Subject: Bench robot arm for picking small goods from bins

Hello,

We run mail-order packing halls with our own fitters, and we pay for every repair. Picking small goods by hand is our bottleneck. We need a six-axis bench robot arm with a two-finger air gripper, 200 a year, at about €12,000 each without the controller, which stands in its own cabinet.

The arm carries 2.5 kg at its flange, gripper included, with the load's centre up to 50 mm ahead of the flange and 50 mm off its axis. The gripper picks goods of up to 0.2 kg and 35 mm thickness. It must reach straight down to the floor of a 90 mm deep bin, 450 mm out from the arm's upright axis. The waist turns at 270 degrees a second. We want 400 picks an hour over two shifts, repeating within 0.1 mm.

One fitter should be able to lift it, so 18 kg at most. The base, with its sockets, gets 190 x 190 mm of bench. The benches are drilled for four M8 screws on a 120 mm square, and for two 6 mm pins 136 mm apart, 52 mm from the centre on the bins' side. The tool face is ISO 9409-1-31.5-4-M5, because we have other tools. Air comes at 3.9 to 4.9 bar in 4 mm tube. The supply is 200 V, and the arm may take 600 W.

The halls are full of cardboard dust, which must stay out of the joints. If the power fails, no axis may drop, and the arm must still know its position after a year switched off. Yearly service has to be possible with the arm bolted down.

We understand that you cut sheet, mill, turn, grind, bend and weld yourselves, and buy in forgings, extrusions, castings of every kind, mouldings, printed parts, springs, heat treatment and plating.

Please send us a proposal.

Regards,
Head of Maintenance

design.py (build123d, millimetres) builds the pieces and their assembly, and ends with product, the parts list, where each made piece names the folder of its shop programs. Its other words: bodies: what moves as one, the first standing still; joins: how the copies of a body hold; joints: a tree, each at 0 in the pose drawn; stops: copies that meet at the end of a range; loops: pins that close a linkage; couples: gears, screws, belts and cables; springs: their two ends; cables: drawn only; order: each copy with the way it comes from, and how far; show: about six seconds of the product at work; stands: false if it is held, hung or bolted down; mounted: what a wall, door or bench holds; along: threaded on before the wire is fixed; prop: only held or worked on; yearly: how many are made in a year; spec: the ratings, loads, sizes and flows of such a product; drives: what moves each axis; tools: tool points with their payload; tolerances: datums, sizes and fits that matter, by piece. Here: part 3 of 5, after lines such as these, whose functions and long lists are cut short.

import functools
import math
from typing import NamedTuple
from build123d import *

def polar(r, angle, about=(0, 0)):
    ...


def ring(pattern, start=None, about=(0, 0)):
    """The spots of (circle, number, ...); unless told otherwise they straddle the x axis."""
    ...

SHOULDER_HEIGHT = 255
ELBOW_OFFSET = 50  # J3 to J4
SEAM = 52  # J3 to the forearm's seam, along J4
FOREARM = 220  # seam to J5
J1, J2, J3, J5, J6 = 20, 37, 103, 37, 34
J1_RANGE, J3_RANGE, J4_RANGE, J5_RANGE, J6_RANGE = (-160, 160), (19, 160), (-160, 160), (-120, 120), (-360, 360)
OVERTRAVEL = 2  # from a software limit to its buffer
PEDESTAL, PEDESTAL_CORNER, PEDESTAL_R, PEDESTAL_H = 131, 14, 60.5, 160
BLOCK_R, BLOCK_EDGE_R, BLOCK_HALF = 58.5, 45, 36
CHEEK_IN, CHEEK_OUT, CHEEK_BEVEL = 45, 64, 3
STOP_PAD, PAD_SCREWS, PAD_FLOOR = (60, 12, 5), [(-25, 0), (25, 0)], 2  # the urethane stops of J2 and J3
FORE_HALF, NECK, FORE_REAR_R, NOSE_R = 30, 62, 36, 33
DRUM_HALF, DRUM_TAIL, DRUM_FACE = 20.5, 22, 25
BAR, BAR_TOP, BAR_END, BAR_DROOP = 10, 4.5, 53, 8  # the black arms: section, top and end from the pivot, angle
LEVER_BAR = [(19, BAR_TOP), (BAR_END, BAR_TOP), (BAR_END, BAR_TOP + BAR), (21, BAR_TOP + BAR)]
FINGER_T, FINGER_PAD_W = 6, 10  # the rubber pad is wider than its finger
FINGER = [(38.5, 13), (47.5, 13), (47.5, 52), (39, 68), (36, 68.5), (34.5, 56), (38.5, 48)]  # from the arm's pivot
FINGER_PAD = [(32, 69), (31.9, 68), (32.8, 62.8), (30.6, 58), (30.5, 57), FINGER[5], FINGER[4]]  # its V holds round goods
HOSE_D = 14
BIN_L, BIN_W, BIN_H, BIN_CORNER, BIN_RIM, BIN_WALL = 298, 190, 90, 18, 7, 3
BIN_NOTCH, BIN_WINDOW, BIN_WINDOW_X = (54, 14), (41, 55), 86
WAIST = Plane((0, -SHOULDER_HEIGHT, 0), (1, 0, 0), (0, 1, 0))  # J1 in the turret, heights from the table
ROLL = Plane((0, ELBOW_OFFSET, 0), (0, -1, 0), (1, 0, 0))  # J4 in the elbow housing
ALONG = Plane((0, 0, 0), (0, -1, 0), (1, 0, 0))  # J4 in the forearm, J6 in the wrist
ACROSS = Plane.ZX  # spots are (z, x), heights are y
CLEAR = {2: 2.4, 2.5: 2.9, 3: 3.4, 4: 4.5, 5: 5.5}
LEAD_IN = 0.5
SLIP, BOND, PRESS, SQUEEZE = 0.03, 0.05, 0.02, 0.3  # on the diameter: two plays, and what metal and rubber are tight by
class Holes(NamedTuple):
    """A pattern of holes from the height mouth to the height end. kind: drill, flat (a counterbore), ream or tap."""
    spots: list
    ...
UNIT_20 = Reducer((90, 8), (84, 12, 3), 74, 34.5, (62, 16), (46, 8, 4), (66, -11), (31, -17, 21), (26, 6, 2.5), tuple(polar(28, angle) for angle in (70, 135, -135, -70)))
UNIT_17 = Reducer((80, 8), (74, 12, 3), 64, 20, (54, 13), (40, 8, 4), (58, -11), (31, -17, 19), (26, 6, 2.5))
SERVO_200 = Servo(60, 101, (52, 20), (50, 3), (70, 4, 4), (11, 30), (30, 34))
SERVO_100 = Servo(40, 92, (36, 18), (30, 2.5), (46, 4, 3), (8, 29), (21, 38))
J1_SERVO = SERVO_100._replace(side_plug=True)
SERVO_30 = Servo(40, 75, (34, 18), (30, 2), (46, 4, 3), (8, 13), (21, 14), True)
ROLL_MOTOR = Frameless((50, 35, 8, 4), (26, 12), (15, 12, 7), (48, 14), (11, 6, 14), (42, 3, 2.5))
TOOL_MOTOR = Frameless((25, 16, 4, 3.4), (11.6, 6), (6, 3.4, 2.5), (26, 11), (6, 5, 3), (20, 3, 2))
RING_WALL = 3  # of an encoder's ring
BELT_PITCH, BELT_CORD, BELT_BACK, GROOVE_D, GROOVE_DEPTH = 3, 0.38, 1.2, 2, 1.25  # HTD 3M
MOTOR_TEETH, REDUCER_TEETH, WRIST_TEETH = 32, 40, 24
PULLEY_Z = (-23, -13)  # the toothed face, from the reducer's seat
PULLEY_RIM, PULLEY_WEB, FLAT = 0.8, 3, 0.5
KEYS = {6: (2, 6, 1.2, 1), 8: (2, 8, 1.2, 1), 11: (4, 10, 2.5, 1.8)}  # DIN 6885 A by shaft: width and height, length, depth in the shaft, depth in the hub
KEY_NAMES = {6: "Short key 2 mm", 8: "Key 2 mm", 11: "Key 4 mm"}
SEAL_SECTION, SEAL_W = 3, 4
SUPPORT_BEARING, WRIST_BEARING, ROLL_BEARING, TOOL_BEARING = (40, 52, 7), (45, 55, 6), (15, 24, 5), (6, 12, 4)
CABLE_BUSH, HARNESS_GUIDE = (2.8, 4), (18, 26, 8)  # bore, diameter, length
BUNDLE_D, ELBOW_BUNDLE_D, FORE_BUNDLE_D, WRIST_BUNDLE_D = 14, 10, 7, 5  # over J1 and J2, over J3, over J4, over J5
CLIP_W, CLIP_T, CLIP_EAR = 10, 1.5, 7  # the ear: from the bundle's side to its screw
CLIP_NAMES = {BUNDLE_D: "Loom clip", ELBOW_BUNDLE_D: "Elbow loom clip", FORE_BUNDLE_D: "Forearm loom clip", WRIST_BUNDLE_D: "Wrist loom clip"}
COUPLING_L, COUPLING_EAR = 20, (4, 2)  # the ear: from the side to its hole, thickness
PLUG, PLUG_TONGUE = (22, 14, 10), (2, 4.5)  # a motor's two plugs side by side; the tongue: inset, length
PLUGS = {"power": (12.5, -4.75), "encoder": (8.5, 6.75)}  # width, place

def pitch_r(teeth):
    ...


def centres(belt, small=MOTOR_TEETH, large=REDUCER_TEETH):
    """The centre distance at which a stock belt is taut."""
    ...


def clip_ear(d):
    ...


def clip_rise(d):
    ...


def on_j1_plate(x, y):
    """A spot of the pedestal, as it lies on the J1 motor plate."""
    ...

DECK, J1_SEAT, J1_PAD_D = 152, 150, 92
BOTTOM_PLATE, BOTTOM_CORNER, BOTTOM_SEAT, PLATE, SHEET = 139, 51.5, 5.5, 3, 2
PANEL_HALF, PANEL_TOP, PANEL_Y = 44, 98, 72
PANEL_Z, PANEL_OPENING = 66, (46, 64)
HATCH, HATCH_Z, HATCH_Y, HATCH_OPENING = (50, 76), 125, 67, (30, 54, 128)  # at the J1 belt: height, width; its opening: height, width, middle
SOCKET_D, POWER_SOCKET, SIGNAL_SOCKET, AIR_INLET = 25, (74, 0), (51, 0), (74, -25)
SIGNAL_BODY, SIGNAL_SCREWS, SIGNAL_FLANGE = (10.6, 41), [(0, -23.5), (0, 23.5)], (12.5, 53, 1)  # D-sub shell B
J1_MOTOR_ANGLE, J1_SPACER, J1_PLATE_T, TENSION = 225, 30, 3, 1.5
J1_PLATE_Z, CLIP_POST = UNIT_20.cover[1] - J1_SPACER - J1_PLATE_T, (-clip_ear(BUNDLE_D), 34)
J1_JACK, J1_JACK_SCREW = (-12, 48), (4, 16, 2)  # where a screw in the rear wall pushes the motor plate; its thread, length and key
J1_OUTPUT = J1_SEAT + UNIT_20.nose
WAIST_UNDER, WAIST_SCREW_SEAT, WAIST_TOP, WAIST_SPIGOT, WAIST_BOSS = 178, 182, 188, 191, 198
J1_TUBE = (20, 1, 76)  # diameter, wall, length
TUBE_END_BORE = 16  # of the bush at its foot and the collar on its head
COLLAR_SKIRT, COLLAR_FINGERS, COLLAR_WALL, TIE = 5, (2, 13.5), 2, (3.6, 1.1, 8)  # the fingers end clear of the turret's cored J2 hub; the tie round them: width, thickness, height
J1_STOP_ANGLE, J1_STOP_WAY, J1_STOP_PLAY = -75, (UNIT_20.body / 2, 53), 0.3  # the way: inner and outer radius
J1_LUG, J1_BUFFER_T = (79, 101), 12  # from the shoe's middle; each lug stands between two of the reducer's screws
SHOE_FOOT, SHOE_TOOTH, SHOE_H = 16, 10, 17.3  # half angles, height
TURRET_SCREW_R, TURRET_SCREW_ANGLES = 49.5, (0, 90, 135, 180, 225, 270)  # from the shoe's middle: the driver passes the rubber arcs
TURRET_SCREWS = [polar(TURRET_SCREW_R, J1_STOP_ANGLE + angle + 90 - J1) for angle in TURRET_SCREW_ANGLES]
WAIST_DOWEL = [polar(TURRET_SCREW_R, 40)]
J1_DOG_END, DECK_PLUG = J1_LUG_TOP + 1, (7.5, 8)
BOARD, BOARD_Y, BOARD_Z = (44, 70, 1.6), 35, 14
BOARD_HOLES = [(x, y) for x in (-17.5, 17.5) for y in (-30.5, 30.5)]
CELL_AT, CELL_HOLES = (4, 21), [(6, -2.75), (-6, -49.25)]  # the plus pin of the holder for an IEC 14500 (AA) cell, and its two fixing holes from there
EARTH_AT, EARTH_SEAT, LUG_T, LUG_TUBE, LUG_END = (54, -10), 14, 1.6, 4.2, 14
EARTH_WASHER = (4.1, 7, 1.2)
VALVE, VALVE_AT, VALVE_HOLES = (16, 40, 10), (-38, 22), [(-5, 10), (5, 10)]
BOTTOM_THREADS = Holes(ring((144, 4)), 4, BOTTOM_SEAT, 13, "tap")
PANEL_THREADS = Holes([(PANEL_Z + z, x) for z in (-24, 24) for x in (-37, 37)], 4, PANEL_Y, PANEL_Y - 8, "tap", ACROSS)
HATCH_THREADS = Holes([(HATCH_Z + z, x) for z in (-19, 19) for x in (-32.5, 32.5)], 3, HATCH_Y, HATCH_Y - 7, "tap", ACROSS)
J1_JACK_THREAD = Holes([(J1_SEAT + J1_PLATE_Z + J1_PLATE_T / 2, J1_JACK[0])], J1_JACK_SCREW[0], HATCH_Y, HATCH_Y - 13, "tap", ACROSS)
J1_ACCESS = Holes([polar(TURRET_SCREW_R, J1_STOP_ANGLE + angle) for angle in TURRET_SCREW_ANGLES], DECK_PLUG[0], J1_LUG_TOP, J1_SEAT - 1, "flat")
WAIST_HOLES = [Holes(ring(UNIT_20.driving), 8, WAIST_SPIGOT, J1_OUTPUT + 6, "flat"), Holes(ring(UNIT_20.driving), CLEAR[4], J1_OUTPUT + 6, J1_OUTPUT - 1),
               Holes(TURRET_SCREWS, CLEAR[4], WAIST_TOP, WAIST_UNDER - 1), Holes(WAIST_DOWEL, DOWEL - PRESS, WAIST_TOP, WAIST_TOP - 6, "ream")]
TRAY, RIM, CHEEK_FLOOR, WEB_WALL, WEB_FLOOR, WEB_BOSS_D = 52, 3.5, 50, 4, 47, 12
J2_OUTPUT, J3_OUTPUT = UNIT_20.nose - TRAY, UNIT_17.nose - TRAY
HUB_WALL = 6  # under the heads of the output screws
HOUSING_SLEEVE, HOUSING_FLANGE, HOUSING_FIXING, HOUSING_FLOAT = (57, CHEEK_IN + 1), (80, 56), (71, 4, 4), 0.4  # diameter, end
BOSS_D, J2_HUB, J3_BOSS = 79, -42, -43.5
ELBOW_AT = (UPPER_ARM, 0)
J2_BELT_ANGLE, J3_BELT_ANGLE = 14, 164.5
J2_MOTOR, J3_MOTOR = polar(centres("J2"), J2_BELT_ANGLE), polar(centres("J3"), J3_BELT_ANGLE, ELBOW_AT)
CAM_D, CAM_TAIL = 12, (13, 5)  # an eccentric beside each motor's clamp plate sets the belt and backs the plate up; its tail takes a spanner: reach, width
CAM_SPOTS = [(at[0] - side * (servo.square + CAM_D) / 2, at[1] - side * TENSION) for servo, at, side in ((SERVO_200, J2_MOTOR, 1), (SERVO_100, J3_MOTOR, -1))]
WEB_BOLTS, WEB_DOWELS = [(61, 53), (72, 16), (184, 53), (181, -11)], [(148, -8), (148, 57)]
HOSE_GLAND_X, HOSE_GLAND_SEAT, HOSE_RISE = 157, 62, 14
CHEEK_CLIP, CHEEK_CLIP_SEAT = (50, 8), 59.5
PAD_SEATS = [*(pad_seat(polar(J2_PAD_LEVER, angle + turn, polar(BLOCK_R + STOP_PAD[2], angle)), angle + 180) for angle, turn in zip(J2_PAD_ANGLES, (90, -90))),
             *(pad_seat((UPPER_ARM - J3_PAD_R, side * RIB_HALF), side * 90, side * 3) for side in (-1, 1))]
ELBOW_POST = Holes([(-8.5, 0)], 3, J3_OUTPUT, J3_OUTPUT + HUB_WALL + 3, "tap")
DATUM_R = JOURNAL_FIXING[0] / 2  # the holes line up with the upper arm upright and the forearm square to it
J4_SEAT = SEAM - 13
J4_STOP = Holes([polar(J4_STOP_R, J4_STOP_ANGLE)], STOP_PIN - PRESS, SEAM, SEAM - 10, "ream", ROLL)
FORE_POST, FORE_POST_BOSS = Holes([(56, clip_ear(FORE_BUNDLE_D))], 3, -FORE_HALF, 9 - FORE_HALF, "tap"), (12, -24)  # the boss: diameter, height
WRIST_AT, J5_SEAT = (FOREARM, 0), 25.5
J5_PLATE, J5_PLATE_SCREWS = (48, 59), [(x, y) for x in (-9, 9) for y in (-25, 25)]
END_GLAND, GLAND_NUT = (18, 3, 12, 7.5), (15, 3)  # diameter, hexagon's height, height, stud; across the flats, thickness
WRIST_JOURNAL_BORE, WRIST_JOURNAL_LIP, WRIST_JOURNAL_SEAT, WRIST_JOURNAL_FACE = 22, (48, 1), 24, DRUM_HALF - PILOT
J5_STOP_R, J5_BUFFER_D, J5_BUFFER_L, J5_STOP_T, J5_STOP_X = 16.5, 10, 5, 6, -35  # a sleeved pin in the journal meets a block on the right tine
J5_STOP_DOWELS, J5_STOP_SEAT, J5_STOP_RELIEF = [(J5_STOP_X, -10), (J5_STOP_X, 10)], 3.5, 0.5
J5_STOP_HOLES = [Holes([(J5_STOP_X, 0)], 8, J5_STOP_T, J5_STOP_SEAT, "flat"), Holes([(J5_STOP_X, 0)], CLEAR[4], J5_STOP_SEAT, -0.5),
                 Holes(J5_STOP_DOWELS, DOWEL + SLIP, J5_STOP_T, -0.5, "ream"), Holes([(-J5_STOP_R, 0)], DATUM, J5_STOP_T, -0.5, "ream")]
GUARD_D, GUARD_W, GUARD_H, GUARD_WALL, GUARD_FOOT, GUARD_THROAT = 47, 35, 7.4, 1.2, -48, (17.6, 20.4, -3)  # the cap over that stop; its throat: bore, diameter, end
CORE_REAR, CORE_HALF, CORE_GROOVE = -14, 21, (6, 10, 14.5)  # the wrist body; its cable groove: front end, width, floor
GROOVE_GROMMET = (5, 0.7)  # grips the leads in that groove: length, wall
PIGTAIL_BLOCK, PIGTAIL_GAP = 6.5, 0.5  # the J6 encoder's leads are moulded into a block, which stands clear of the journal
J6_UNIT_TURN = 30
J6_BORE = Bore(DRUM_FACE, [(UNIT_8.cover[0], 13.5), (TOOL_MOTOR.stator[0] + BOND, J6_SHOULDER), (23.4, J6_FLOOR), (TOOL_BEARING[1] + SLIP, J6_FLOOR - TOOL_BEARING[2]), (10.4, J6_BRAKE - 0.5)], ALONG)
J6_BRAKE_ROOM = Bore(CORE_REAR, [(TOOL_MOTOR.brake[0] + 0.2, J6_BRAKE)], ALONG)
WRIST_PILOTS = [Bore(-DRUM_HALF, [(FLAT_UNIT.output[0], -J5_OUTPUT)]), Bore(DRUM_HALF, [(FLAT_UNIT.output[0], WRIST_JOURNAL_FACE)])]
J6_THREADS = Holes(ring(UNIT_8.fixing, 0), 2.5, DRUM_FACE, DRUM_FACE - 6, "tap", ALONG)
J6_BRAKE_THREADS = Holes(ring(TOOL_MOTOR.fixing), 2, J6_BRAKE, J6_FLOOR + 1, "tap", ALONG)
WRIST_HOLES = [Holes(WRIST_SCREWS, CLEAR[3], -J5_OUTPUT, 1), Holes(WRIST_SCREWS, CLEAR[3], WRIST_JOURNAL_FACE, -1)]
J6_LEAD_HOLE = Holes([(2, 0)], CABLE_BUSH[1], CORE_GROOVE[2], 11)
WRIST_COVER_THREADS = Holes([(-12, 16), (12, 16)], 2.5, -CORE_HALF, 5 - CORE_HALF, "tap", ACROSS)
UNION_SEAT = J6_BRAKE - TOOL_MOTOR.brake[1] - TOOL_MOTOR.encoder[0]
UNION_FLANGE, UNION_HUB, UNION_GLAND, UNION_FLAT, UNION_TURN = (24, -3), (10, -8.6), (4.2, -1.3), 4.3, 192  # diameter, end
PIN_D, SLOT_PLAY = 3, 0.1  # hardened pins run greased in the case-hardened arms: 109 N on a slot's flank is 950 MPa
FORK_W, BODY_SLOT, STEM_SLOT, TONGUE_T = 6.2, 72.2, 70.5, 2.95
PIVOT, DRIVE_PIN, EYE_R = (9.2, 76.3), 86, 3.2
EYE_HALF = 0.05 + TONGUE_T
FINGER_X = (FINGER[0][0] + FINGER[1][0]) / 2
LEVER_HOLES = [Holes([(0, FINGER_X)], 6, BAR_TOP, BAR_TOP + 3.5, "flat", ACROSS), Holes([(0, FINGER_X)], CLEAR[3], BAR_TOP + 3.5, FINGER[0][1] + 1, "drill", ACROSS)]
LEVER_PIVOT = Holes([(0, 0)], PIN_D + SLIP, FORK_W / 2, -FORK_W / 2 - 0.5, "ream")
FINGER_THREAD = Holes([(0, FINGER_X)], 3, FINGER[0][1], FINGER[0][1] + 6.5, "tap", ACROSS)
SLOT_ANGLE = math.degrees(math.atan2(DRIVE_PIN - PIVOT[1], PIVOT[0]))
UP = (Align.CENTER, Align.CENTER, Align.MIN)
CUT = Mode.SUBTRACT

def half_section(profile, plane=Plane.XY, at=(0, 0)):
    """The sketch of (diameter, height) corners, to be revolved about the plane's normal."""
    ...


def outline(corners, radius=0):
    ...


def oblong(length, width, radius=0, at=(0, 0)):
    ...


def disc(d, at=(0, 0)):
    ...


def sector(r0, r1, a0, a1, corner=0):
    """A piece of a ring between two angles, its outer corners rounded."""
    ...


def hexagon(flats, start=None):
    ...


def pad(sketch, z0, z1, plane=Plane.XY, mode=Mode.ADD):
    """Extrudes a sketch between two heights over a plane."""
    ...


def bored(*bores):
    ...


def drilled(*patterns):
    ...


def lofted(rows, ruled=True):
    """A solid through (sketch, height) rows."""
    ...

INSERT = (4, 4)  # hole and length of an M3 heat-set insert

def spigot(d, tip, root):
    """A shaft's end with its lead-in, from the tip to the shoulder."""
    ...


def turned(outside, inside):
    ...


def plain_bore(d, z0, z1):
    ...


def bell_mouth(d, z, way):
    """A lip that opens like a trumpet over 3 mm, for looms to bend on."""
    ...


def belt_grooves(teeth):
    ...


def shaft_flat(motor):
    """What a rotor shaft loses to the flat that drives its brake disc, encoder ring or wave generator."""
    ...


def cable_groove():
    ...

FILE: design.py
def make_wrist_body():
    with BuildPart() as body:
        pad(oblong(2 * CORE_HALF, 2 * DRUM_HALF), CORE_REAR, DRUM_FACE, ALONG)
        pad(cable_groove(), CORE_GROOVE[2], DRUM_HALF, mode=CUT)
        bored(J6_BORE, J6_BRAKE_ROOM, *WRIST_PILOTS)
        drilled(J6_THREADS, J6_BRAKE_THREADS, *WRIST_HOLES, J6_LEAD_HOLE, WRIST_COVER_THREADS)
    return body.part


def lever_outline():
    """The bar, and the tongue that crosses the stem to its pivot on the far side."""
    with BuildSketch() as lever:
        Circle(EYE_R)
        add(outline([polar(EYE_R, -58), (12.5, BAR_TOP), (BAR_END, BAR_TOP), (BAR_END, BAR_TOP + BAR), (13.5, BAR_TOP + BAR), polar(EYE_R, 129)]))
        fillet(lever.vertices().sort_by_distance((12.5, BAR_TOP))[0], 4)
    return lever.sketch.face()


def lever_slot():
    with BuildSketch() as slot:
        SlotCenterPoint(*(polar(r, SLOT_ANGLE - BAR_DROOP) for r in (14.2, 17.2)), PIN_D + SLOT_PLAY)
    return slot.sketch.face()


def make_gripper_arm():
    with BuildPart() as arm:
        pad(lever_outline(), EYE_HALF - TONGUE_T, EYE_HALF)
        pad(disc(2 * EYE_R), -EYE_HALF, EYE_HALF - TONGUE_T)  # the eye fills the fork
        pad(outline(LEVER_BAR), -BAR / 2, BAR / 2)
        pad(oblong(FINGER[1][0] - FINGER[0][0] + BOND, 4, at=(FINGER_X, FINGER[0][1] + 2)), -BAR / 2, BAR / 2, mode=CUT)  # keys the finger
        pad(lever_slot(), 0, BAR / 2, mode=CUT)
        drilled(LEVER_PIVOT, *LEVER_HOLES)
    return arm.part


def finger_outline():
    face = outline(FINGER)
    return face.fillet_2d(4, [face.vertices().sort_by_distance(FINGER[k])[0] for k in (2, 6)])


def make_finger():
    with BuildPart() as finger:
        extrude(finger_outline(), FINGER_T / 2, both=True)
        drilled(FINGER_THREAD)
    return finger.part


def j5_stop_outline():
    """Its two slanted faces lie square to the sleeve's path."""
    swing = J5_RANGE[1] + OVERTRAVEL
    face = [polar(J5_BUFFER_D / 2, swing + 90, polar(J5_STOP_R + out, swing)) for out in (-3.5, 5)]
    half = [*face, (J5_STOP_X - 6, face[1][1])]
    return outline(half + [(x, -y) for x, y in half[::-1]], 1)


def make_j5_stop():
    with BuildPart() as stop:
        pad(j5_stop_outline(), 0, J5_STOP_T)
        pad(disc(WRIST_BEARING[1]), 0, J5_STOP_RELIEF, mode=CUT)  # clear of the journal
        drilled(*J5_STOP_HOLES)
    return stop.part


def shoe_outline(half=SHOE_FOOT):
    """Notched for the driver of the turret's screw above it."""
    with BuildSketch() as shoe:
        add(sector(J1_STOP_WAY[0] + J1_STOP_PLAY, J1_STOP_WAY[1] - J1_STOP_PLAY, -half, half))
        SlotCenterPoint((TURRET_SCREW_R + DECK_PLUG[0], 0), (TURRET_SCREW_R, 0), DECK_PLUG[0], mode=CUT)
    return shoe.sketch.face()


def make_j1_stop_shoe():
    """The dog lies over one of its shoulders as it pushes the tooth, and so keeps it from tipping."""
    with BuildPart() as shoe:
        pad(shoe_outline(), 0, J1_BUFFER_T + J1_STOP_PLAY)
        pad(shoe_outline(SHOE_TOOTH), J1_BUFFER_T + J1_STOP_PLAY, SHOE_H)
    return shoe.part


# ---------------------------------------------------------------- laser-cut pieces and the board
VALVE_THREADS = Holes([(VALVE_AT[0] + x, VALVE_AT[1] + y) for x, y in VALVE_HOLES], 3, PLATE, -1, "tap")
AIR_INLET_THREAD = Holes([(AIR_INLET[0] - PANEL_Z, AIR_INLET[1])], 5, PLATE, -2, "tap")
J1_MOTOR_HOLES = Holes(ring(SERVO_100.fixing, about=(centres("J1"), 0)), CLEAR[3], J1_PLATE_T, -1)
CLIP_POST_THREAD = Holes([on_j1_plate(*CLIP_POST)], 3, J1_PLATE_T, -1, "tap")
SIGNAL_THREADS = Holes([(SIGNAL_SOCKET[0] - PANEL_Z + z, x) for z, x in SIGNAL_SCREWS], 3, PLATE, -1, "tap")


def make_bottom_plate():
    with BuildPart() as plate:
        with BuildSketch():
            RectangleRounded(BOTTOM_PLATE, BOTTOM_PLATE, BOTTOM_CORNER)
            with Locations(BOTTOM_THREADS.spots):
                Circle(CLEAR[4] / 2, mode=CUT)
        extrude(amount=PLATE)
        drilled(VALVE_THREADS)
    return plate.part


def make_connector_plate():
    """Both sockets leave it inward with their cores on, the D-sub end first, so that a new J1 belt slips over them."""
    with BuildPart() as plate:
        with BuildSketch():
            RectangleRounded(2 * (PANEL_TOP - PANEL_Z) - 4, 2 * PANEL_HALF - 2, 4)
            with Locations([(z - PANEL_Z, x) for z, x in PANEL_THREADS.spots]):
                Circle(CLEAR[4] / 2, mode=CUT)
            with Locations((POWER_SOCKET[0] - PANEL_Z, POWER_SOCKET[1])):
                Circle(SOCKET_D / 2 + 0.3, mode=CUT)
            with Locations((SIGNAL_SOCKET[0] - PANEL_Z, SIGNAL_SOCKET[1])):
                RectangleRounded(SIGNAL_FLANGE[0] + 0.3, SIGNAL_BODY[1] + 0.6, 2, mode=CUT)
        extrude(amount=PLATE)
        drilled(AIR_INLET_THREAD, SIGNAL_THREADS)
    return plate.part


def make_belt_hatch():
    """Behind it the J1 belt is guided on, plucked and set, with the arm bolted down."""
    with BuildPart() as hatch:
        with BuildSketch():
            RectangleRounded(*HATCH, 4)
            with Locations([(z - HATCH_Z, x) for z, x in HATCH_THREADS.spots]):
                Circle(CLEAR[3] / 2, mode=CUT)
        extrude(amount=SHEET)
    return hatch.part


def make_j1_motor_plate():
    """The jack screw slides it on four standoffs; an angled key reaches their screws through the sockets' opening. The bundle leaves it by a slot."""
    with BuildPart() as plate:
        with BuildSketch():
            add(outline([on_j1_plate(0, J1_JACK[1]), on_j1_plate(J1_JACK[0] - 9, J1_JACK[1]), (35, -36), (57, -18), (57, 18), (35, 36), (-34, 26)], 4))
            Circle(HARNESS_GUIDE[1] / 2, mode=CUT)
            Rectangle(40, BUNDLE_D, align=(Align.MAX, Align.CENTER), mode=CUT)
            with Locations((centres("J1"), 0)):
                Circle(SERVO_100.pilot[0] / 2 + 0.2, mode=CUT)
            with Locations(*UNIT_20.posts):
                SlotCenterToCenter(2 * TENSION, CLEAR[3], mode=CUT)
        extrude(amount=J1_PLATE_T)
        drilled(J1_MOTOR_HOLES, CLIP_POST_THREAD)
    return plate.part


def make_j5_motor_plate():
    with BuildPart() as plate:
        with BuildSketch():
            RectangleRounded(*J5_PLATE, 5)
            Circle(SERVO_30.pilot[0] / 2 + 0.2, mode=CUT)
            with Locations(ring(SERVO_30.fixing)):
                Circle(CLEAR[3] / 2, mode=CUT)
            with Locations(J5_PLATE_SCREWS):
                SlotCenterToCenter(2 * TENSION, CLEAR[3], mode=CUT)
        extrude(amount=SHEET)
    return plate.part


def motor_clamp(servo):
    """Slides with its motor, and spreads the screws' load over the slots in the casting."""
    with BuildPart() as plate:
        with BuildSketch():
            RectangleRounded(servo.square, servo.square, 4)
            Circle(servo.pilot[0] / 2 - 2, mode=CUT)
            with Locations(ring(servo.fixing)):
                Circle(CLEAR[servo.fixing[2]] / 2, mode=CUT)
        extrude(amount=SHEET)
    return plate.part


def make_j2_clamp_plate():
    return motor_clamp(SERVO_200)


def make_j3_clamp_plate():
    return motor_clamp(SERVO_100)


def make_belt_eccentric():
    with BuildPart() as eccentric:
        with BuildSketch():
            add(disc(CAM_D, (0, TENSION)))
            RectangleRounded(*CAM_TAIL, 1, align=(Align.MAX, Align.CENTER))
            Circle(CLEAR[3] / 2, mode=CUT)
        extrude(amount=SHEET)
    return eccentric.part


def make_j1_stop_buffer():
    """An arc cut from rubber sheet, bonded by its ends to the shoe and a lug."""
    half = (J1_LUG[0] - SHOE_FOOT) / 2
    with BuildPart() as buffer:
        pad(sector(J1_STOP_WAY[0] + J1_STOP_PLAY, J1_STOP_WAY[1] - J1_STOP_PLAY, -half, half, 3), 0, J1_BUFFER_T)
    return buffer.part


def make_finger_pad():
    with BuildPart() as rubber:
        pad(outline(FINGER_PAD), 0, FINGER_PAD_W)
    return rubber.part


def make_battery_board():
    with BuildPart() as board:
        with BuildSketch():
            Rectangle(*BOARD[:2])
            with Locations(BOARD_HOLES):
                Circle(1.6, mode=CUT)
            with Locations(CELL_AT), Locations(CELL_HOLES):
                Circle(1.3, mode=CUT)
        extrude(amount=BOARD[2])
    return board.part


# ---------------------------------------------------------------- bought units
def make_reducer_housing(unit):
    (flange, thick), top = unit.flange, unit.nose - unit.proud
    front = [(unit.body, 0), *spigot(unit.body, top, 0)[1::-1]] if unit.body else []
    floor, shaft = unit.nose - unit.output[1] - 0.3, unit.shaft[0] + 0.6
    with BuildPart() as housing:
        revolve(half_section([(shaft, unit.cover[1]), *spigot(unit.cover[0], unit.cover[1], -thick), (flange, -thick), (flange, 0), *front,
                              (unit.output[0] + 0.2, top), (unit.output[0] + 0.2, floor), (shaft, floor)]), Axis.Z)
        with Locations(ring(unit.fixing)):
            if unit.body:
                Hole(CLEAR[unit.fixing[2]] / 2)
            else:
                CounterBoreHole(CLEAR[unit.fixing[2]] / 2, 2.4, 2.5)
        if unit.posts:
            drilled(post_threads(unit))
    return housing.part


def post_threads(unit):
    return Holes(unit.posts, 3, unit.cover[1], unit.cover[1] + 7, "flat")


def reducer_threads(unit):
    depth = min(2.25 * unit.driving[2], unit.output[1] - 1)
    return Holes(ring(unit.driving), unit.driving[2], unit.nose, unit.nose - depth, "flat")


def input_threads(unit):
    return Holes(ring(unit.driven), unit.driven[2], unit.shaft[1], unit.shaft[1] + 6.5, "flat")


def make_reducer_output(unit):
    with BuildPart() as output:
        pad(disc(unit.output[0]), unit.nose - unit.output[1], unit.nose)
        chamfer(output.edges().sort_by(Axis.Z)[-1], 0.4)
        if unit.shaft[2]:
            Hole(unit.shaft[2] / 2 + (2.3 if unit.driven else 0))
        drilled(reducer_threads(unit))
    return output.part


def key_seat(d):
    """The floor of the keyway in a shaft that ends on z = 0 and looks up."""
    _, length, depth, _ = KEYS[d]
    return Plane((d / 2 - depth, 0, -0.5 - length / 2), (0, 0, 1), (1, 0, 0)).location


def key_outline(d):
    with BuildSketch() as key:
        SlotOverall(KEYS[d][1], KEYS[d][0])
    return key.sketch


def keyway(d, shaft_end):
    pad(key_outline(d), 0, KEYS[d][0], Plane(shaft_end * key_seat(d)), CUT)


def make_key(d):
    with BuildPart() as key:
        pad(key_outline(d), 0, KEYS[d][0])
    return key.part


def make_reducer_input(unit):
    (d, end, bore), floor = unit.shaft, unit.nose - unit.output[1] - 0.4
    with BuildPart() as shaft:
        pad(disc(d), end, floor)
        chamfer(shaft.edges().sort_by(Axis.Z)[0], 0.4)
        if unit.driven:
            pad(disc(bore + 4), floor, unit.nose - 1)
            drilled(input_threads(unit))
            pad(disc(bore), end, unit.nose, mode=CUT)
        elif bore:
            pad(disc(bore) - Rot(0, 0, -J6_UNIT_TURN) * shaft_flat(TOOL_MOTOR), end, unit.nose, mode=CUT)
        else:
            pad(oblong(d, 2 * FLAT, at=(0, d / 2)), end, unit.cover[1] - 1, mode=CUT)
            keyway(d, Pos(0, 0, end) * Rot(0, 180, 0))
    return shaft.part


def servo_threads(servo):
    return Holes(ring(servo.fixing), servo.fixing[2], 0, -8, "flat")


def socket_of(servo):
    """Where a servo's plugs sit: on the encoder's end or on its side."""
    if servo.side_plug:
        return Pos(-servo.cap[0] / 2 - 1, 0, servo.cap[1] - PLUG[1] / 2 - 0.5 - servo.length) * Rot(0, -90, 90)
    return Pos(0, 0, -servo.length) * Rot(0, 180, 0)


def keyed_tongue(kind, tight=0):
    width, at = PLUGS[kind]
    x, y = (width + tight) / 2 - PLUG_TONGUE[0], (PLUG[1] + tight) / 2 - PLUG_TONGUE[0]
    return outline([(at - x, -y), (at + x, -y), (at + x, y - 2), (at + x - 2, y), (at - x, y)])


def plug_sockets(frame):
    for kind in PLUGS:
        pad(keyed_tongue(kind), -PLUG_TONGUE[1], 0, Plane(frame), CUT)

def make_servo_case(servo):
    back = servo.cap[1] - servo.length
    with BuildPart() as case:
        for z0, z1, less in ((0, -10, 0), (-10, -14 - servo.rotor[1], 1), (-14 - servo.rotor[1], back, 0)):  # end shield, stator, brake
            with BuildSketch(Plane.XY.offset(z1)) as frame:
                Rectangle(servo.square - less, servo.square - less)
                chamfer(frame.vertices(), servo.square / 11 + 3 * less)
            extrude(amount=z0 - z1)
        pad(disc(servo.cap[0]), -servo.length, back)
        chamfer(case.edges().sort_by(Axis.Z)[0], 3)
        pad(oblong(*PLUG[:2], 2), -PLUG_TONGUE[1] - 2, 0, Plane(socket_of(servo)))
        pad(disc(servo.pilot[0]), 0, servo.pilot[1])
        pad(disc(servo.shaft[0] + 0.1), back, servo.pilot[1], mode=CUT)
        pad(disc(servo.rotor[0] + 1), -11.8, -12.2 - servo.rotor[1], mode=CUT)
        plug_sockets(socket_of(servo))
        drilled(servo_threads(servo))
    return case.part


def make_servo_rotor(servo):
    d, length = servo.shaft
    with BuildPart() as rotor:
        pad(disc(d), servo.cap[1] - servo.length + 0.5, length)
        chamfer(rotor.edges().sort_by(Axis.Z)[-1], 0.4)
        pad(disc(servo.rotor[0]), -12, -12 - servo.rotor[1])
        pad(oblong(d, 2 * FLAT, at=(0, d / 2)), length - 9, length, mode=CUT)
        keyway(d, Pos(0, 0, length))
    return rotor.part


def make_plug(kind):
    width, at = PLUGS[kind]
    with BuildPart() as plug:
        pad(oblong(width, PLUG[1], 2, (at, 0)), 0, PLUG[2])
        pad(keyed_tongue(kind, PRESS), -PLUG_TONGUE[1], 0)
    return plug.part


def set_screw_thread(teeth, bore):
    return Holes([(0, 0)], 3, pitch_r(teeth), bore / 2 - FLAT, "flat", ACROSS)


def make_motor_pulley(teeth, bore, face, flanges=(-1, 1)):
    half, d = (face[1] - face[0]) / 2, 2 * (pitch_r(teeth) - BELT_CORD)
    with BuildPart() as pulley:
        pad(disc(d), -half, half)
        pad(belt_grooves(teeth), -half, half, mode=CUT)
        for side in flanges:
            pad(disc(d + 3.4), side * half, side * (half + PULLEY_RIM))
        Hole(bore / 2)
        pad(oblong(bore / 2, KEYS[bore][0] + SLIP, at=(bore / 4 + KEYS[bore][3], 0)), -2 * half, 2 * half, mode=CUT)
        drilled(set_screw_thread(teeth, bore))
    return pulley.part


def make_belt(name, small=MOTOR_TEETH, large=REDUCER_TEETH, face=PULLEY_Z):
    """Round the reducer's pulley at the origin and the motor's on +x; its teeth are left out."""
    span = centres(name, small, large)
    lean, half = math.degrees(math.acos((pitch_r(large) - pitch_r(small)) / span)), (face[1] - face[0] - 1) / 2
    with BuildPart() as belt:
        for back, mode in ((BELT_BACK, Mode.ADD), (0, CUT)):
            a, b = (pitch_r(teeth) - BELT_CORD + back for teeth in (large, small))
            with BuildSketch():
                with BuildLine():
                    ThreePointArc(polar(a, lean), (-a, 0), polar(a, -lean))
                    Line(polar(a, -lean), polar(b, -lean, (span, 0)))
                    ThreePointArc(polar(b, -lean, (span, 0)), (span + b, 0), polar(b, lean, (span, 0)))
                    Line(polar(b, lean, (span, 0)), polar(a, lean))
                make_face()
            extrude(amount=half, both=True, mode=mode)
    return belt.part


def make_stator(motor):
    d, gap, stack, _ = motor.stator
    with BuildPart() as stator:
        Cylinder(d / 2, stack, align=UP)
        Hole(gap / 2)
        with PolarLocations(gap / 2, 12):
            Box(d / 20, d / 40, stack, align=UP, mode=CUT)
    return stator.part


def make_windings(motor):
    d, gap, stack, ends = motor.stator
    with BuildPart() as windings:
        for z in (-ends, stack):
            pad(disc(d - 3) - disc(gap + 1), z, z + ends)
        rims = windings.edges().filter_by(GeomType.CIRCLE).group_by(Axis.Z)
        chamfer(rims[0] + rims[-1], 0.8)
    return windings.part


def make_magnet_rotor(motor):
    with BuildPart() as rotor:
        with Locations((0, 0, motor.stator[2] / 2)):
            Cylinder(motor.stator[1] / 2 - 0.5, motor.rotor[1])
        Hole(motor.rotor[0] / 2)
    return rotor.part


def make_brake(motor):
    """It seats on z = 0 and hangs below; springs clamp the disc, which floats on the shaft's flat, and a 24 V coil frees it."""
    with BuildPart() as brake:
        pad(disc(motor.brake[0]) - disc(motor.shaft[0] + 1), -motor.brake[1], 0)
        pad(disc(motor.fixing[0] - 4), -4.2, -1.8, mode=CUT)
        with Locations(ring(motor.fixing)):
            Hole(CLEAR[motor.fixing[2]] / 2)
    return brake.part


def shaft_section(motor):
    return disc(motor.shaft[0]) - Pos(0, SLIP / 2) * shaft_flat(motor)


def make_brake_disc(motor):
    with BuildPart() as wheel:
        pad(disc(motor.fixing[0] - 5) - shaft_section(motor), -4, -2)
    return wheel.part


def ring_thread(motor):
    """For the set screw that holds an encoder's ring on the flat."""
    return Holes([(-motor.encoder[1] / 2, 0)], 2, motor.shaft[0] / 2 + RING_WALL, motor.shaft[2], "flat", ACROSS)


def make_encoder_ring(motor):
    with BuildPart() as wheel:
        pad(disc(motor.shaft[0] + 2 * RING_WALL) - shaft_section(motor), 0.5 - motor.encoder[1], -0.5)
        drilled(ring_thread(motor))
    return wheel.part


ROLL_SOCKET = Pos(17, 0, -ROLL_MOTOR.encoder[0]) * Rot(180, 0, 90)


def make_encoder(motor):
    """The reader, which also gathers the motor's and the brake's leads: into a socket of their own on J4, into a moulded-in pigtail of their own on J6."""
    length, room, bore = motor.encoder
    with BuildPart() as reader:
        pad(disc(motor.brake[0]) - disc(bore), -length, 0)
        pad(disc(motor.shaft[0] + 2 * RING_WALL + 1), -room, 0, mode=CUT)
        if motor is ROLL_MOTOR:
            plug_sockets(ROLL_SOCKET)
        else:
            pad(oblong(PIGTAIL_BLOCK, PIGTAIL_BLOCK, at=(-1.5, PIGTAIL_BLOCK / 2 + PIGTAIL_GAP - WRIST_JOURNAL_FACE)), -length, 0)
        with Locations(ring(motor.fixing)):
            Hole(CLEAR[motor.fixing[2]] / 2)
        drilled(ring_thread(motor)._replace(d=CLEAR[2], mouth=motor.brake[0] / 2))
    return reader.part


def make_ring(bore, d, width, edge=0.2):
    with BuildPart() as part:
        pad(disc(d) - disc(bore), 0, width)
        if edge:
            chamfer(part.edges().filter_by(GeomType.CIRCLE), edge)
    return part.part


def make_inner_ring(bore, d, width):
    return make_ring(bore, bore + (d - bore) / 3, width)


def make_outer_ring(bore, d, width):
    return make_ring(bore + (d - bore) / 3 + 0.06, d, width)


def make_lip_seal(unit):
    d, out = unit.body - SQUEEZE, unit.body + 2 * SEAL_SECTION + SQUEEZE
    with BuildPart() as seal:
        revolve(half_section([(out, 0), (out, SEAL_W), (out - 2, SEAL_W), (out - 2, 1), (d + 2.6, 1), (d + 1.8, SEAL_W - 0.5), (d, SEAL_W - 0.5), (d, 2.5), (d + 1, 0)]), Axis.Z)
    return seal.part


CAP_HEADS = {2: (3.8, 1.5), 2.5: (4.5, 2), 3: (5.5, 2.5), 4: (7, 3), 5: (8.5, 4)}  # diameter, key
BUTTON_HEADS = {3: (5.7, 2, 1.65), 4: (7.6, 2.5, 2.2)}  # diameter, key, height
STANDOFF, SCREW_LOCK = (5.5, J1_SPACER, 6), (5, 6, 4)  # M3: across the flats, length, stud


def hex_socket(key, z0, z1):
    pad(hexagon(key), z0, z1, mode=CUT)


def make_cap_screw(d, length):
    head, key = CAP_HEADS[d]
    with BuildPart() as screw:
        revolve(half_section([(0, -length), (0.76 * d, -length), (d, 0.12 * d - length), (d, 0), (head, 0), (head, 0.9 * d), (head - 0.2 * d, d), (0, d)]), Axis.Z)
        hex_socket(key, 0.45 * d, d)
    return screw.part


def make_button_screw(d, length):
    head, key, height = BUTTON_HEADS[d]
    with BuildPart() as screw:
        with BuildSketch(Plane.XZ):
            with BuildLine():
                Polyline((0.45 * d, height), (0, height), (0, -length), (0.38 * d, -length), (d / 2, 0.12 * d - length), (d / 2, 0), (head / 2, 0), (head / 2, 0.15 * height))
                RadiusArc((0.45 * d, height), (head / 2, 0.15 * height), 0.6 * head)
            make_face()
        revolve(axis=Axis.Z)
        hex_socket(key, 0.4 * height, height)
    return screw.part


def make_set_screw(d, length, key):
    with BuildPart() as screw:
        revolve(half_section([(0, -length), (0.76 * d, -length), (d, 0.12 * d - length), (d, 0), (0, 0)]), Axis.Z)
        hex_socket(key, -d / 2, 0)
    return screw.part


def standoff_thread(length):
    return Holes([(0, 0)], 3, length, max(length - 7, 1), "flat")


def make_standoff(flats, length, stud):
    """Its shoulder lies on z = 0 and its stud points down."""
    with BuildPart() as standoff:
        pad(hexagon(flats), 0, length)
        pad(disc(3), -stud, 0)
        drilled(standoff_thread(length))
    return standoff.part


def make_stop_pad():
    with BuildPart() as buffer:
        pad(oblong(*STOP_PAD[:2], 1), 0, STOP_PAD[2])
        drilled(Holes(PAD_SCREWS, 6.5, STOP_PAD[2], PAD_FLOOR, "flat"), Holes(PAD_SCREWS, CLEAR[3], PAD_FLOOR, 0))
    return buffer.part


def make_pin(d, length):
    with BuildPart() as pin:
        Cylinder(d / 2, length, align=UP)
        chamfer(pin.edges().filter_by(GeomType.CIRCLE), d / 10)
    return pin.part


SOCKET_REAR, SIGNAL_REAR, INLET_REAR, BARB_TIP = -14, -8, -9, 6


def make_socket():
    """Its collar bears on the back of the plate, whose front lies on z = 0."""
    with BuildPart() as socket:
        revolve(half_section([(0, SOCKET_REAR), (22, SOCKET_REAR), (22, -PLATE - 3), (28, -PLATE - 3), (28, -PLATE), (SOCKET_D, -PLATE), (SOCKET_D, 5), (23, 5), (23, 17), (20, 17), (20, 7), (0, 7)]), Axis.Z)
        pad(oblong(2, 2, at=(10, 0)), 7, 17)  # key
        with BuildSketch(Plane.XY.offset(7)):
            with Locations(ring((16, 14)) + ring((10, 9)) + ring((3.8, 3))):
                Circle(0.5)
        extrude(amount=6)
    return socket.part


def make_socket_nut():
    with BuildPart() as nut:
        pad(hexagon(29) - disc(SOCKET_D), 0, 4)
    return nut.part


def make_signal_socket():
    with BuildPart() as socket:
        pad(oblong(*SIGNAL_BODY, 2), SIGNAL_REAR, 0)
        pad(oblong(*SIGNAL_FLANGE[:2], 1), 0, SIGNAL_FLANGE[2])
        pad(outline([(-4, -17.8), (4, -19.2), (4, 19.2), (-4, 17.8)], 2.5), SIGNAL_FLANGE[2], 7)
        with Locations(SIGNAL_SCREWS):
            Hole(1.6)
    return socket.part


def make_coupling(width, height):
    """A latched plug in its socket, drawn as one block."""
    hole = width + COUPLING_EAR[0]
    with BuildPart() as coupling:
        pad(oblong(COUPLING_L, width - 0.2, 1, (0, width / 2)), 0, height)
        pad(oblong(8, 4 * COUPLING_EAR[0], 3, (0, width)) - disc(CLEAR[3], (0, hole)), 0, COUPLING_EAR[1])
    return coupling.part


def make_loom_clip(d):
    """It stands on z = 0, and the bundle runs along x."""
    with BuildPart() as clip:
        with BuildSketch(Plane.YZ):
            add(oblong(clip_ear(d) + 5, 2 * CLIP_T, at=(-clip_ear(d) / 2 - 2.5, CLIP_T)))
            with Locations((0, clip_rise(d))):
                Circle(clip_rise(d))
                Circle(d / 2, mode=CUT)
        extrude(amount=CLIP_W / 2, both=True)
        with Locations((0, -clip_ear(d))):
            Hole(CLEAR[3] / 2)
    return clip.part


def make_cable_tie():
    (width, thick, _), d = TIE, BUNDLE_D + 2 * COLLAR_WALL
    with BuildPart() as tie:
        pad(disc(d + 2 * thick) + oblong(5, 4, at=(0, -d / 2 - 2)) - disc(d), 0, width)
    return tie.part


def make_tube_end_bush():
    d, wall, _ = J1_TUBE
    with BuildPart() as bush:
        revolve(turned([(d, -3), (d, 0), *spigot(d - 2 * wall + 4 * PRESS, 6, 0)[::-1]], [(d - 1, -3), *bell_mouth(TUBE_END_BORE, 0, -1)[3:0:-1], (TUBE_END_BORE, 6)]), Axis.Z)
    return bush.part


def make_groove_grommet():
    (length, wall), width, height = GROOVE_GROMMET, CORE_GROOVE[1], WRIST_JOURNAL_FACE - CORE_GROOVE[2]
    with BuildPart() as grommet:
        pad(oblong(width + SQUEEZE, height + SQUEEZE) - oblong(width - wall, height - 2 * wall), 0, length, Plane.YZ)
    return grommet.part


def make_air_inlet():
    with BuildPart() as inlet:
        revolve(half_section([(1.2, INLET_REAR), (2, INLET_REAR), (2, -4), (5, -4), (5, 0), (9, 0), (9, 14), (7, 14), (7, 15), (9, 15), (9, 16), (4, 16), (4, 2), (1.2, 2)]), Axis.Z)
        pad(outline(ring((11.5, 6))) - disc(8), 0, 5)
    return inlet.part


def make_air_barb():
    with BuildPart() as barb:
        revolve(half_section([(0.9, -3), (3, -3), (3, 0), (1.4, 2), (1.4, 4.5), (1.7, 4.5), (1.3, BARB_TIP), (0.9, BARB_TIP)]), Axis.Z)
        pad(outline(ring((5.2, 6))) - disc(0.9), 0, 2.5)
    return barb.part


def make_valve():
    with BuildPart() as valve:
        Box(*VALVE, align=UP)
        pad(oblong(VALVE[0] - 2, 18, 2, (0, -10)), VALVE[2], VALVE[2] + 5)  # coil
        with Locations(VALVE_HOLES):
            Hole(CLEAR[3] / 2)
    return valve.part


def make_cable_bush(length):
    bore, d = CABLE_BUSH
    with BuildPart() as bush:
        revolve(half_section([(bore, -length), *spigot(d + SQUEEZE, -length, 0), (d + 1.6, 0), (d + 1.6, 0.4), (bore, 0.4)]), Axis.Z)
    return bush.part


def make_harness_grommet():
    bore, d, length = HARNESS_GUIDE
    with BuildPart() as grommet:
        revolve(turned([(d + 2, -2), (d + 2, 0), *spigot(d + 2 * SQUEEZE, length - 2, 0)[::-1]], plain_bore(bore, -2, length - 2)), Axis.Z)
    return grommet.part


def make_earth_lug():
    with BuildPart() as lug:
        pad(disc(8) + oblong(8, LUG_TUBE, at=(6, 0)) - disc(4.3), 0, LUG_T)
        pad(disc(LUG_TUBE, (0, LUG_TUBE / 2 + 0.1)), 7, LUG_END, Plane.YZ)
    return lug.part


def make_insert():
    with BuildPart() as insert:
        pad(disc(INSERT[0]) - disc(3), -INSERT[1], 0)
    return insert.part


def make_hose_gland():
    with BuildPart() as gland:
        pad(disc(12), -5, 0)
        pad(outline(ring((21, 6))), 0, 4)
        pad(disc(HOSE_D + 2), 4, HOSE_RISE)
        pad(disc(HOSE_D + 4, (0, HOSE_RISE)), -12, 12, Plane.YZ)
        fillet(gland.edges().filter_by(GeomType.CIRCLE).filter_by(lambda e: abs(e.radius - HOSE_D / 2 - 2) < 0.01), 1)
        pad(disc(HOSE_D, (0, HOSE_RISE)), -4, 12, Plane.YZ, CUT)
        pad(disc(7), -5, HOSE_RISE, mode=CUT)
    return gland.part


def make_hose_end_gland():
    d, flats, height, stud = END_GLAND
    with BuildPart() as gland:
        pad(disc(12), -stud, 0)
        pad(hexagon(GLAND_NUT[0]), 0, flats)
        pad(disc(d) - disc(HOSE_D), flats, height)
        fillet(gland.edges().group_by(Axis.Z)[-1], 0.8)
        Hole(3.5)
    return gland.part


def make_gland_nut():
    with BuildPart() as nut:
        pad(hexagon(GLAND_NUT[0]) - disc(12), 0, GLAND_NUT[1])
    return nut.part


def make_o_ring(bore, cord):
    with BuildPart() as seal:
        Torus((bore + cord) / 2, cord / 2)
    return seal.part


# ---------------------------------------------------------------- the bought bins
def make_bin():
    """A stacking bin with six windows. Its rolled rim dips at the middle of each side and is drawn solid."""
    rim, (notch, dip) = 8, BIN_NOTCH
    side = lambda inset: oblong(BIN_L - 2 * inset, BIN_W - 2 * inset, BIN_CORNER - inset / 2)
    with BuildPart() as band:
        pad(side(0), BIN_H - dip - rim, BIN_H)
        for x, y in ((1, 1), (1, -1), (-1, 1), (-1, -1)):
            pad(oblong(BIN_L, BIN_L, at=(x * (BIN_L + notch + rim) / 2, y * (BIN_L + notch + rim) / 2)), 0, BIN_H - rim, mode=CUT)
        fillet(band.edges().group_by(Axis.Z)[-1], 4)
    with BuildPart() as crate:
        add(lofted([(side(BIN_RIM + 2), 0), (side(BIN_RIM), BIN_H - 1)]))
        add(band.part)
        add(lofted([(side(BIN_RIM + 2 + BIN_WALL), BIN_WALL), (side(BIN_RIM + BIN_WALL), BIN_H)]), mode=CUT)
        pad(oblong(notch, BIN_W) + oblong(BIN_L, notch), BIN_H - dip, BIN_H, mode=CUT)
        for window in (oblong(BIN_WINDOW[0], BIN_W, at=(-BIN_WINDOW_X, 0)), oblong(BIN_WINDOW[0], BIN_W, at=(BIN_WINDOW_X, 0)), oblong(BIN_L, BIN_WINDOW[0])):
            pad(window, BIN_WALL, BIN_WALL + BIN_WINDOW[1], mode=CUT)
    return crate.part


# ---------------------------------------------------------------- the links' frames in the pose
TURRET = Pos(0, 0, SHOULDER_HEIGHT) * Rot(0, 0, J1 - 90) * Rot(90, 0, 0)
ARM = TURRET * Rot(0, 0, 90 - J2)
ARM_END = ARM * Pos(*ELBOW_AT)
ELBOW = ARM_END * Rot(0, 0, -J3)
FORE = ELBOW * Pos(SEAM, ELBOW_OFFSET)
WRIST = FORE * Pos(*WRIST_AT) * Rot(0, 0, -J5)
SPINDLE = WRIST * ALONG.location
TOOL = SPINDLE * Rot(0, 0, 90 + J6)
BASE, OVER = Location(), Rot(180, 0, 0)
SWIVEL = TURRET * WAIST.location
J1_UNIT = Pos(0, 0, J1_SEAT) * Rot(0, 0, J1_MOTOR_ANGLE)
J4_UNIT = ELBOW * ROLL.location * Pos(0, 0, J4_SEAT)
J5_UNIT = FORE * Pos(*WRIST_AT, -J5_SEAT)
EARTH = Pos(*EARTH_AT, EARTH_SEAT) * Rot(0, 0, 90) * OVER
TURRET_EARTH = TURRET * Pos(0, 0, J2_OUTPUT + HUB_WALL) * Rot(0, 0, 180)
ELBOW_EARTH = ELBOW * Pos(0, 0, J3_OUTPUT + HUB_WALL)
CLIPS = {"base": Pos(0, CLIP_POST[1], J1_SEAT + J1_PLATE_Z - J1_SPACER) * Rot(0, 0, 90) * OVER,
         "shoulder": ARM * Pos(*CHEEK_CLIP, CHEEK_CLIP_SEAT),
         "arm end": ARM_END * Pos(-DATUM_R, clip_ear(ELBOW_BUNDLE_D), HOUSING_FLANGE[1]),
         "elbow": ELBOW * Pos(*ELBOW_POST.spots[0], J3_OUTPUT + HUB_WALL + J1_SPACER) * Rot(0, 0, 90) * Pos(0, clip_ear(ELBOW_BUNDLE_D)),
         "forearm": FORE * Pos(FORE_POST.spots[0][0], 0, FORE_POST_BOSS[1] + J1_SPACER + 2 * CLIP_T) * OVER,
         "tine": FORE * Pos(FOREARM + GUARD_FOOT, 0, FORE_HALF + GUARD_H)}
UNION = SPINDLE * Pos(0, 0, UNION_SEAT) * Rot(0, 0, UNION_TURN)
PANEL = ACROSS.location * Pos(PANEL_Z, 0, PANEL_Y)


def spot(frame, x=0, y=0, z=0):
    return (frame * Pos(x, y, z)).position


def way(frame, x=0, y=0, z=1):
    return spot(frame, x, y, z) - spot(frame)


def listed(vector):
    return [round(v, 5) for v in vector]


# ---------------------------------------------------------------- putting it together, from the base out; screws take medium thread lock, except in plastic pieces
PLACES, BODIES, JOINS, ORDER, SPINS, COUPLES, LEADS = {}, {"base": []}, [], [], [], [], {}


def put(comes, *copies, travel=160, steps=ORDER, join=None):
    """One step: (piece, place, body) copies that come from the +z side of the frame comes, or are wound in place."""
    names = []
    for piece, place, body in copies:
        PLACES.setdefault(piece, []).append(place)
        names.append(f"{piece}-{len(PLACES[piece])}")
        BODIES.setdefault(body, []).append(names[-1])
    how = {"in_place": comes} if isinstance(comes, str) else {"from": listed(way(comes)), "travel": travel} if steps else {}
    steps.append({"put": names, **how})
    if join:
        JOINS.extend([name, *join] for name in names)
    return names if len(names) > 1 else names[0]


def put_group(name, steps, comes, travel=160, into=ORDER):
    ORDER.append({"group": name, "steps": steps})
    into.append({"put": ["@" + name], "from": listed(way(comes)), "travel": travel})


def screws(piece, frame, spots, z, body, up=1, **step):
    """Screws, inserts or bushes whose heads bear at the height z, and look up (1) or down (-1)."""
    turn = BASE if up > 0 else OVER
    return put(frame * turn, *[(piece, frame * Pos(*at, z) * turn, body) for at in spots], **step)


def spin(body, on, frame):
    SPINS.append({"name": body, "type": "hinge", "on": on, "moves": body, "at": listed(spot(frame)), "axis": listed(way(frame))})


def reducer(axis, frame, output_frame, on, carries, ratio, rotor="input", comes=OVER, **step):
    rotor = f"{axis} {rotor}"
    names = put(frame * comes, (f"{axis} reducer", frame, on), (f"{axis} reducer output", output_frame, carries), (f"{axis} wave generator", frame, rotor), **step)
    spin(rotor, on, frame)
    COUPLES.append({"follows": rotor, "drive": axis, "ratio": ratio, "between": [names[2], names[1]], "unit": True})


def servo_motor(axis, servo, frame, on, **step):
    put(frame * OVER, (f"{axis} motor", frame, on), (f"{axis} motor rotor", frame, f"{axis} rotor"), **step)
    spin(f"{axis} rotor", on, frame)
    LEADS[axis] = frame * socket_of(servo)


def plug_in(axis, on, unit, **step):
    """Each plug is pushed in by hand and held by its latch, which is left out."""
    put(LEADS[axis], ("Motor plug", LEADS[axis], on), ("Encoder plug", LEADS[axis], on), join=(f"{axis} {unit}-1", "press"), **step)


def shaft_pulley(piece, frame, shaft, end, body, **step):
    """Keyed, and kept on by a set screw on the flat. end: the frame of the shaft's end."""
    seat = end * key_seat(shaft)
    put(seat, (KEY_NAMES[shaft], seat, body), travel=5, **step)
    name = put(frame, (piece, frame, body), travel=30, **step)
    screws("Set screw", frame * Rot(-90, 0, 0), [(0, 0)], shaft / 2 - FLAT + 4, body, travel=60, **step)
    return name


def earth_lug(frame, body):
    put(frame, ("Earth lug", frame, body))
    screws("Earth washer", frame, [(0, 0)], LUG_T, body)
    screws("Cap screw M4x8", frame, [(0, 0)], LUG_T + EARTH_WASHER[2], body)


def loom_clip(where, d, body, screw="Button screw M3x8", up=1):
    put(CLIPS[where] * (BASE if up > 0 else OVER), (CLIP_NAMES[d], CLIPS[where], body), travel=60)
    screws(screw, CLIPS[where], [(0, -clip_ear(d))], (1 + up) * CLIP_T, body, up)


def couplings(name, frame, at, z, threads, body):
    seat = frame * Pos(*at, z)
    put(frame, (f"{name} loom coupling", seat, body))
    put(frame, (f"{name} encoder coupling", seat * Rot(0, 0, 180), body))
    screws("Button screw M3x6", frame, threads.spots, z + COUPLING_EAR[1], body)


def reducer_pulley(axis, frame):
    name = put(frame * OVER, ("Reducer pulley", frame, f"{axis} input"))
    screws("Cap screw M2.5x8", frame, ring(UNIT_20.driven), UNIT_20.shaft[1] - PULLEY_WEB, f"{axis} input", -1)
    return name


def belt(axis, frame, on, small, large, face=PULLEY_Z, **step):
    """Hooked over the motor's flanged pulley, slid slack onto the reducer's plain one, then tensioned."""
    name = put("wound", (f"{axis} belt", frame * Pos(0, 0, sum(face) / 2), on), **step)
    COUPLES.append({"follows": f"{axis} rotor", "drive": f"{axis} input", "between": [small, large], "belt": name})


def bearing(name, frame, comes, inner, outer, **step):
    return put(comes, (f"{name} inner ring", frame, inner), (f"{name} outer ring", frame, outer), **step)


def brake_and_encoder(axis, motor, frame, on, **step):
    reader = frame * Pos(0, 0, -motor.brake[1])
    put(frame * OVER, (f"{axis} brake", frame, on), (f"{axis} brake disc", frame, f"{axis} rotor"), **step)
    put(frame * OVER, (f"{axis} encoder", reader, on), (f"{axis} encoder ring", reader, f"{axis} rotor"), **step)
    screws("Encoder set screw", reader * ACROSS.location, ring_thread(motor).spots, motor.shaft[2] + 3, f"{axis} rotor", travel=40, **step)
    return reader


def build_waist():
    put(BASE, ("Pedestal", BASE, "base"))
    stop = Pos(0, 0, PEDESTAL_H) * Rot(0, 0, J1_STOP_ANGLE)
    buffers = put(BASE, *[("J1 stop buffer", stop * Rot(0, 0, side * (J1_LUG[0] + SHOE_FOOT) / 2), "base") for side in (-1, 1)], join=("Pedestal-1", "glue"))
    shoe = put(BASE, ("J1 stop shoe", stop, "base"))
    JOINS.extend([shoe, buffer, "glue"] for buffer in buffers)
    reducer("J1", J1_UNIT, SWIVEL * Pos(0, 0, J1_SEAT), "base", "turret", -100)
    screws("Cap screw M3x16", J1_UNIT, ring(UNIT_20.fixing), -UNIT_20.flange[1], "base", -1)
    plate = []
    put(BASE, ("Waist plate", SWIVEL, "turret"), steps=plate)
    put(BASE, ("Dowel", SWIVEL * Pos(*WAIST_DOWEL[0], WAIST_HOLES[-1].end), "turret"), steps=plate, join=("Waist plate-1", "press"))
    put(BASE, ("J1 cable tube", Pos(0, 0, WAIST_BOSS - J1_TUBE[2]), "turret"), steps=plate, join=("Waist plate-1", "glue"))
    put(OVER, ("Tube end bush", Pos(0, 0, WAIST_BOSS - J1_TUBE[2]), "turret"), steps=plate, join=("J1 cable tube-1", "press"))
    put_group("waist plate", plate, BASE)
    screws("Cap screw M4x12", SWIVEL, ring(UNIT_20.driving), J1_OUTPUT + HUB_WALL, "turret")
    collar = put(BASE, ("Harness collar", SWIVEL * Pos(0, 0, WAIST_BOSS), "turret"), join=("Waist plate-1", "glue"))
    put("tied", ("Cable tie", SWIVEL * Pos(0, 0, WAIST_BOSS + TIE[2]), "turret"), join=(collar, "tie"))  # closed on the harness's first section, before the turret shuts it in
    put(BASE, ("Turret", TURRET, "turret"))
    screws("Cap screw M4x12", SWIVEL, TURRET_SCREWS, WAIST_SCREW_SEAT, "turret", -1, travel=200)
    screws("Deck plug", BASE, J1_ACCESS.spots, DECK - 1 + DECK_PLUG[1], "base", -1, travel=200, join=("Pedestal-1", "press"))
    large, motor = reducer_pulley("J1", J1_UNIT), []
    screws("Motor plate spacer", J1_UNIT, UNIT_20.posts, UNIT_20.cover[1], "base", -1)
    shaft = J1_UNIT * Pos(centres("J1"), 0) * Rot(0, 0, -90)
    put(BASE, ("J1 motor plate", J1_UNIT * Pos(0, 0, J1_PLATE_Z), "base"), steps=motor)
    put(OVER, ("Harness grommet", J1_UNIT * Pos(0, 0, J1_PLATE_Z), "base"), steps=motor, join=("J1 motor plate-1", "press"))
    screws("Motor plate spacer", J1_UNIT, CLIP_POST_THREAD.spots, J1_PLATE_Z, "base", -1, steps=motor)
    servo_motor("J1", J1_SERVO, shaft * Pos(0, 0, J1_PLATE_Z), "base", steps=motor)
    screws("Cap screw M3x8", shaft, ring(J1_SERVO.fixing), J1_PLATE_Z + J1_PLATE_T, "base", steps=motor)
    small = shaft_pulley("Motor pulley", shaft * Pos(0, 0, sum(PULLEY_Z) / 2), J1_SERVO.shaft[0], shaft * Pos(0, 0, J1_PLATE_Z + J1_SERVO.shaft[1]), "J1 rotor", steps=motor)
    belt("J1", J1_UNIT, "base", small, large, steps=motor)
    put_group("J1 motor", motor, OVER)
    screws("Cap screw M3x8", J1_UNIT, UNIT_20.posts, J1_PLATE_Z, "base", -1)
    screws("Jack screw", ACROSS.location, J1_JACK_THREAD.spots, J1_JACK[1] + J1_JACK_SCREW[1], "base", travel=40)
    loom_clip("base", BUNDLE_D, "base")
    plug_in("J1", "base", "motor", travel=7)


def build_upper_arm():
    arm = []
    put(ARM, ("Upper arm", ARM, "upper arm"), steps=arm)
    put(ARM, *[("Dowel", ARM * Pos(*at, CHEEK_IN - 6), "upper arm") for at in WEB_DOWELS], steps=arm, join=("Upper arm-1", "press"))
    for seat in (ARM * plane.location for plane in PAD_SEATS):
        put(seat, ("Stop pad", seat, "upper arm"), steps=arm, travel=20)
        screws("Button screw M3x6", seat, PAD_SCREWS, PAD_FLOOR, "upper arm", steps=arm, travel=20)
    drives = (("J2", UNIT_20, ARM, TURRET, "turret", 100, SERVO_200, J2_MOTOR), ("J3", UNIT_17, ARM_END, ELBOW, "elbow", 100, SERVO_100, J3_MOTOR))
    for axis, unit, frame, link, carries, ratio, servo, at in drives:
        reducer(axis, frame * Pos(0, 0, -TRAY), link * Pos(0, 0, -TRAY), "upper arm", carries, ratio if carries == "elbow" else -ratio, steps=arm)
        screws("Cap screw M3x14", frame, ring(unit.fixing), -TRAY - unit.flange[1], "upper arm", -1, steps=arm)
        servo_motor(axis, servo, ARM * Pos(*at, -CHEEK_IN) * OVER, "upper arm", steps=arm)
        screws(f"{axis} clamp plate", ARM, [at], -TRAY, "upper arm", -1, steps=arm)
        screws(f"Cap screw M{servo.fixing[2]}x16", ARM, ring(servo.fixing, about=at), -TRAY - SHEET, "upper arm", -1, steps=arm)
    put(ARM * OVER, *[("Belt eccentric", ARM * Pos(*at, -TRAY - SHEET) * Rot(0, 0, turn), "upper arm") for at, turn in zip(CAM_SPOTS, (0, 180))], steps=arm)
    screws("Button screw M3x6", ARM, CAM_SPOTS, -TRAY - SHEET, "upper arm", -1, steps=arm)
    put(TURRET * OVER, ("Lip seal 74", TURRET * Pos(0, 0, LEAD_IN - BLOCK_HALF), "turret"), join=("Turret-1", "press"))
    put_group("upper arm", arm, ARM * OVER)
    screws("Cap screw M4x12", TURRET, ring(UNIT_20.driving), J2_OUTPUT + HUB_WALL, "turret")
    elbow = []
    put(ELBOW, ("Elbow housing", ELBOW, "elbow"), steps=elbow)
    screws("J4 stop pin", ELBOW * ROLL.location, J4_STOP.spots, J4_STOP.end, "elbow", steps=elbow, join=("Elbow housing-1", "press"))
    put(ELBOW * OVER, ("Lip seal 64", ELBOW * Pos(0, 0, J3_BOSS + LEAD_IN), "elbow"), steps=elbow, join=("Elbow housing-1", "press"))
    put_group("elbow", elbow, ELBOW)
    screws("Cap screw M4x12", ELBOW, ring(UNIT_17.driving), J3_OUTPUT + HUB_WALL, "elbow")
    for (axis, _, frame, _, _, _, servo, at), angle, piece in zip(drives, (J2_BELT_ANGLE, J3_BELT_ANGLE), ("J2 motor pulley", "Motor pulley")):
        large = reducer_pulley(axis, frame * Pos(0, 0, -TRAY))
        small = shaft_pulley(piece, ARM * Pos(*at, sum(PULLEY_Z) / 2 - TRAY) * OVER, servo.shaft[0], ARM * Pos(*at, -CHEEK_IN - servo.shaft[1]) * OVER, f"{axis} rotor")
        belt(axis, frame * Pos(0, 0, -TRAY) * Rot(0, 0, angle), "upper arm", small, large)
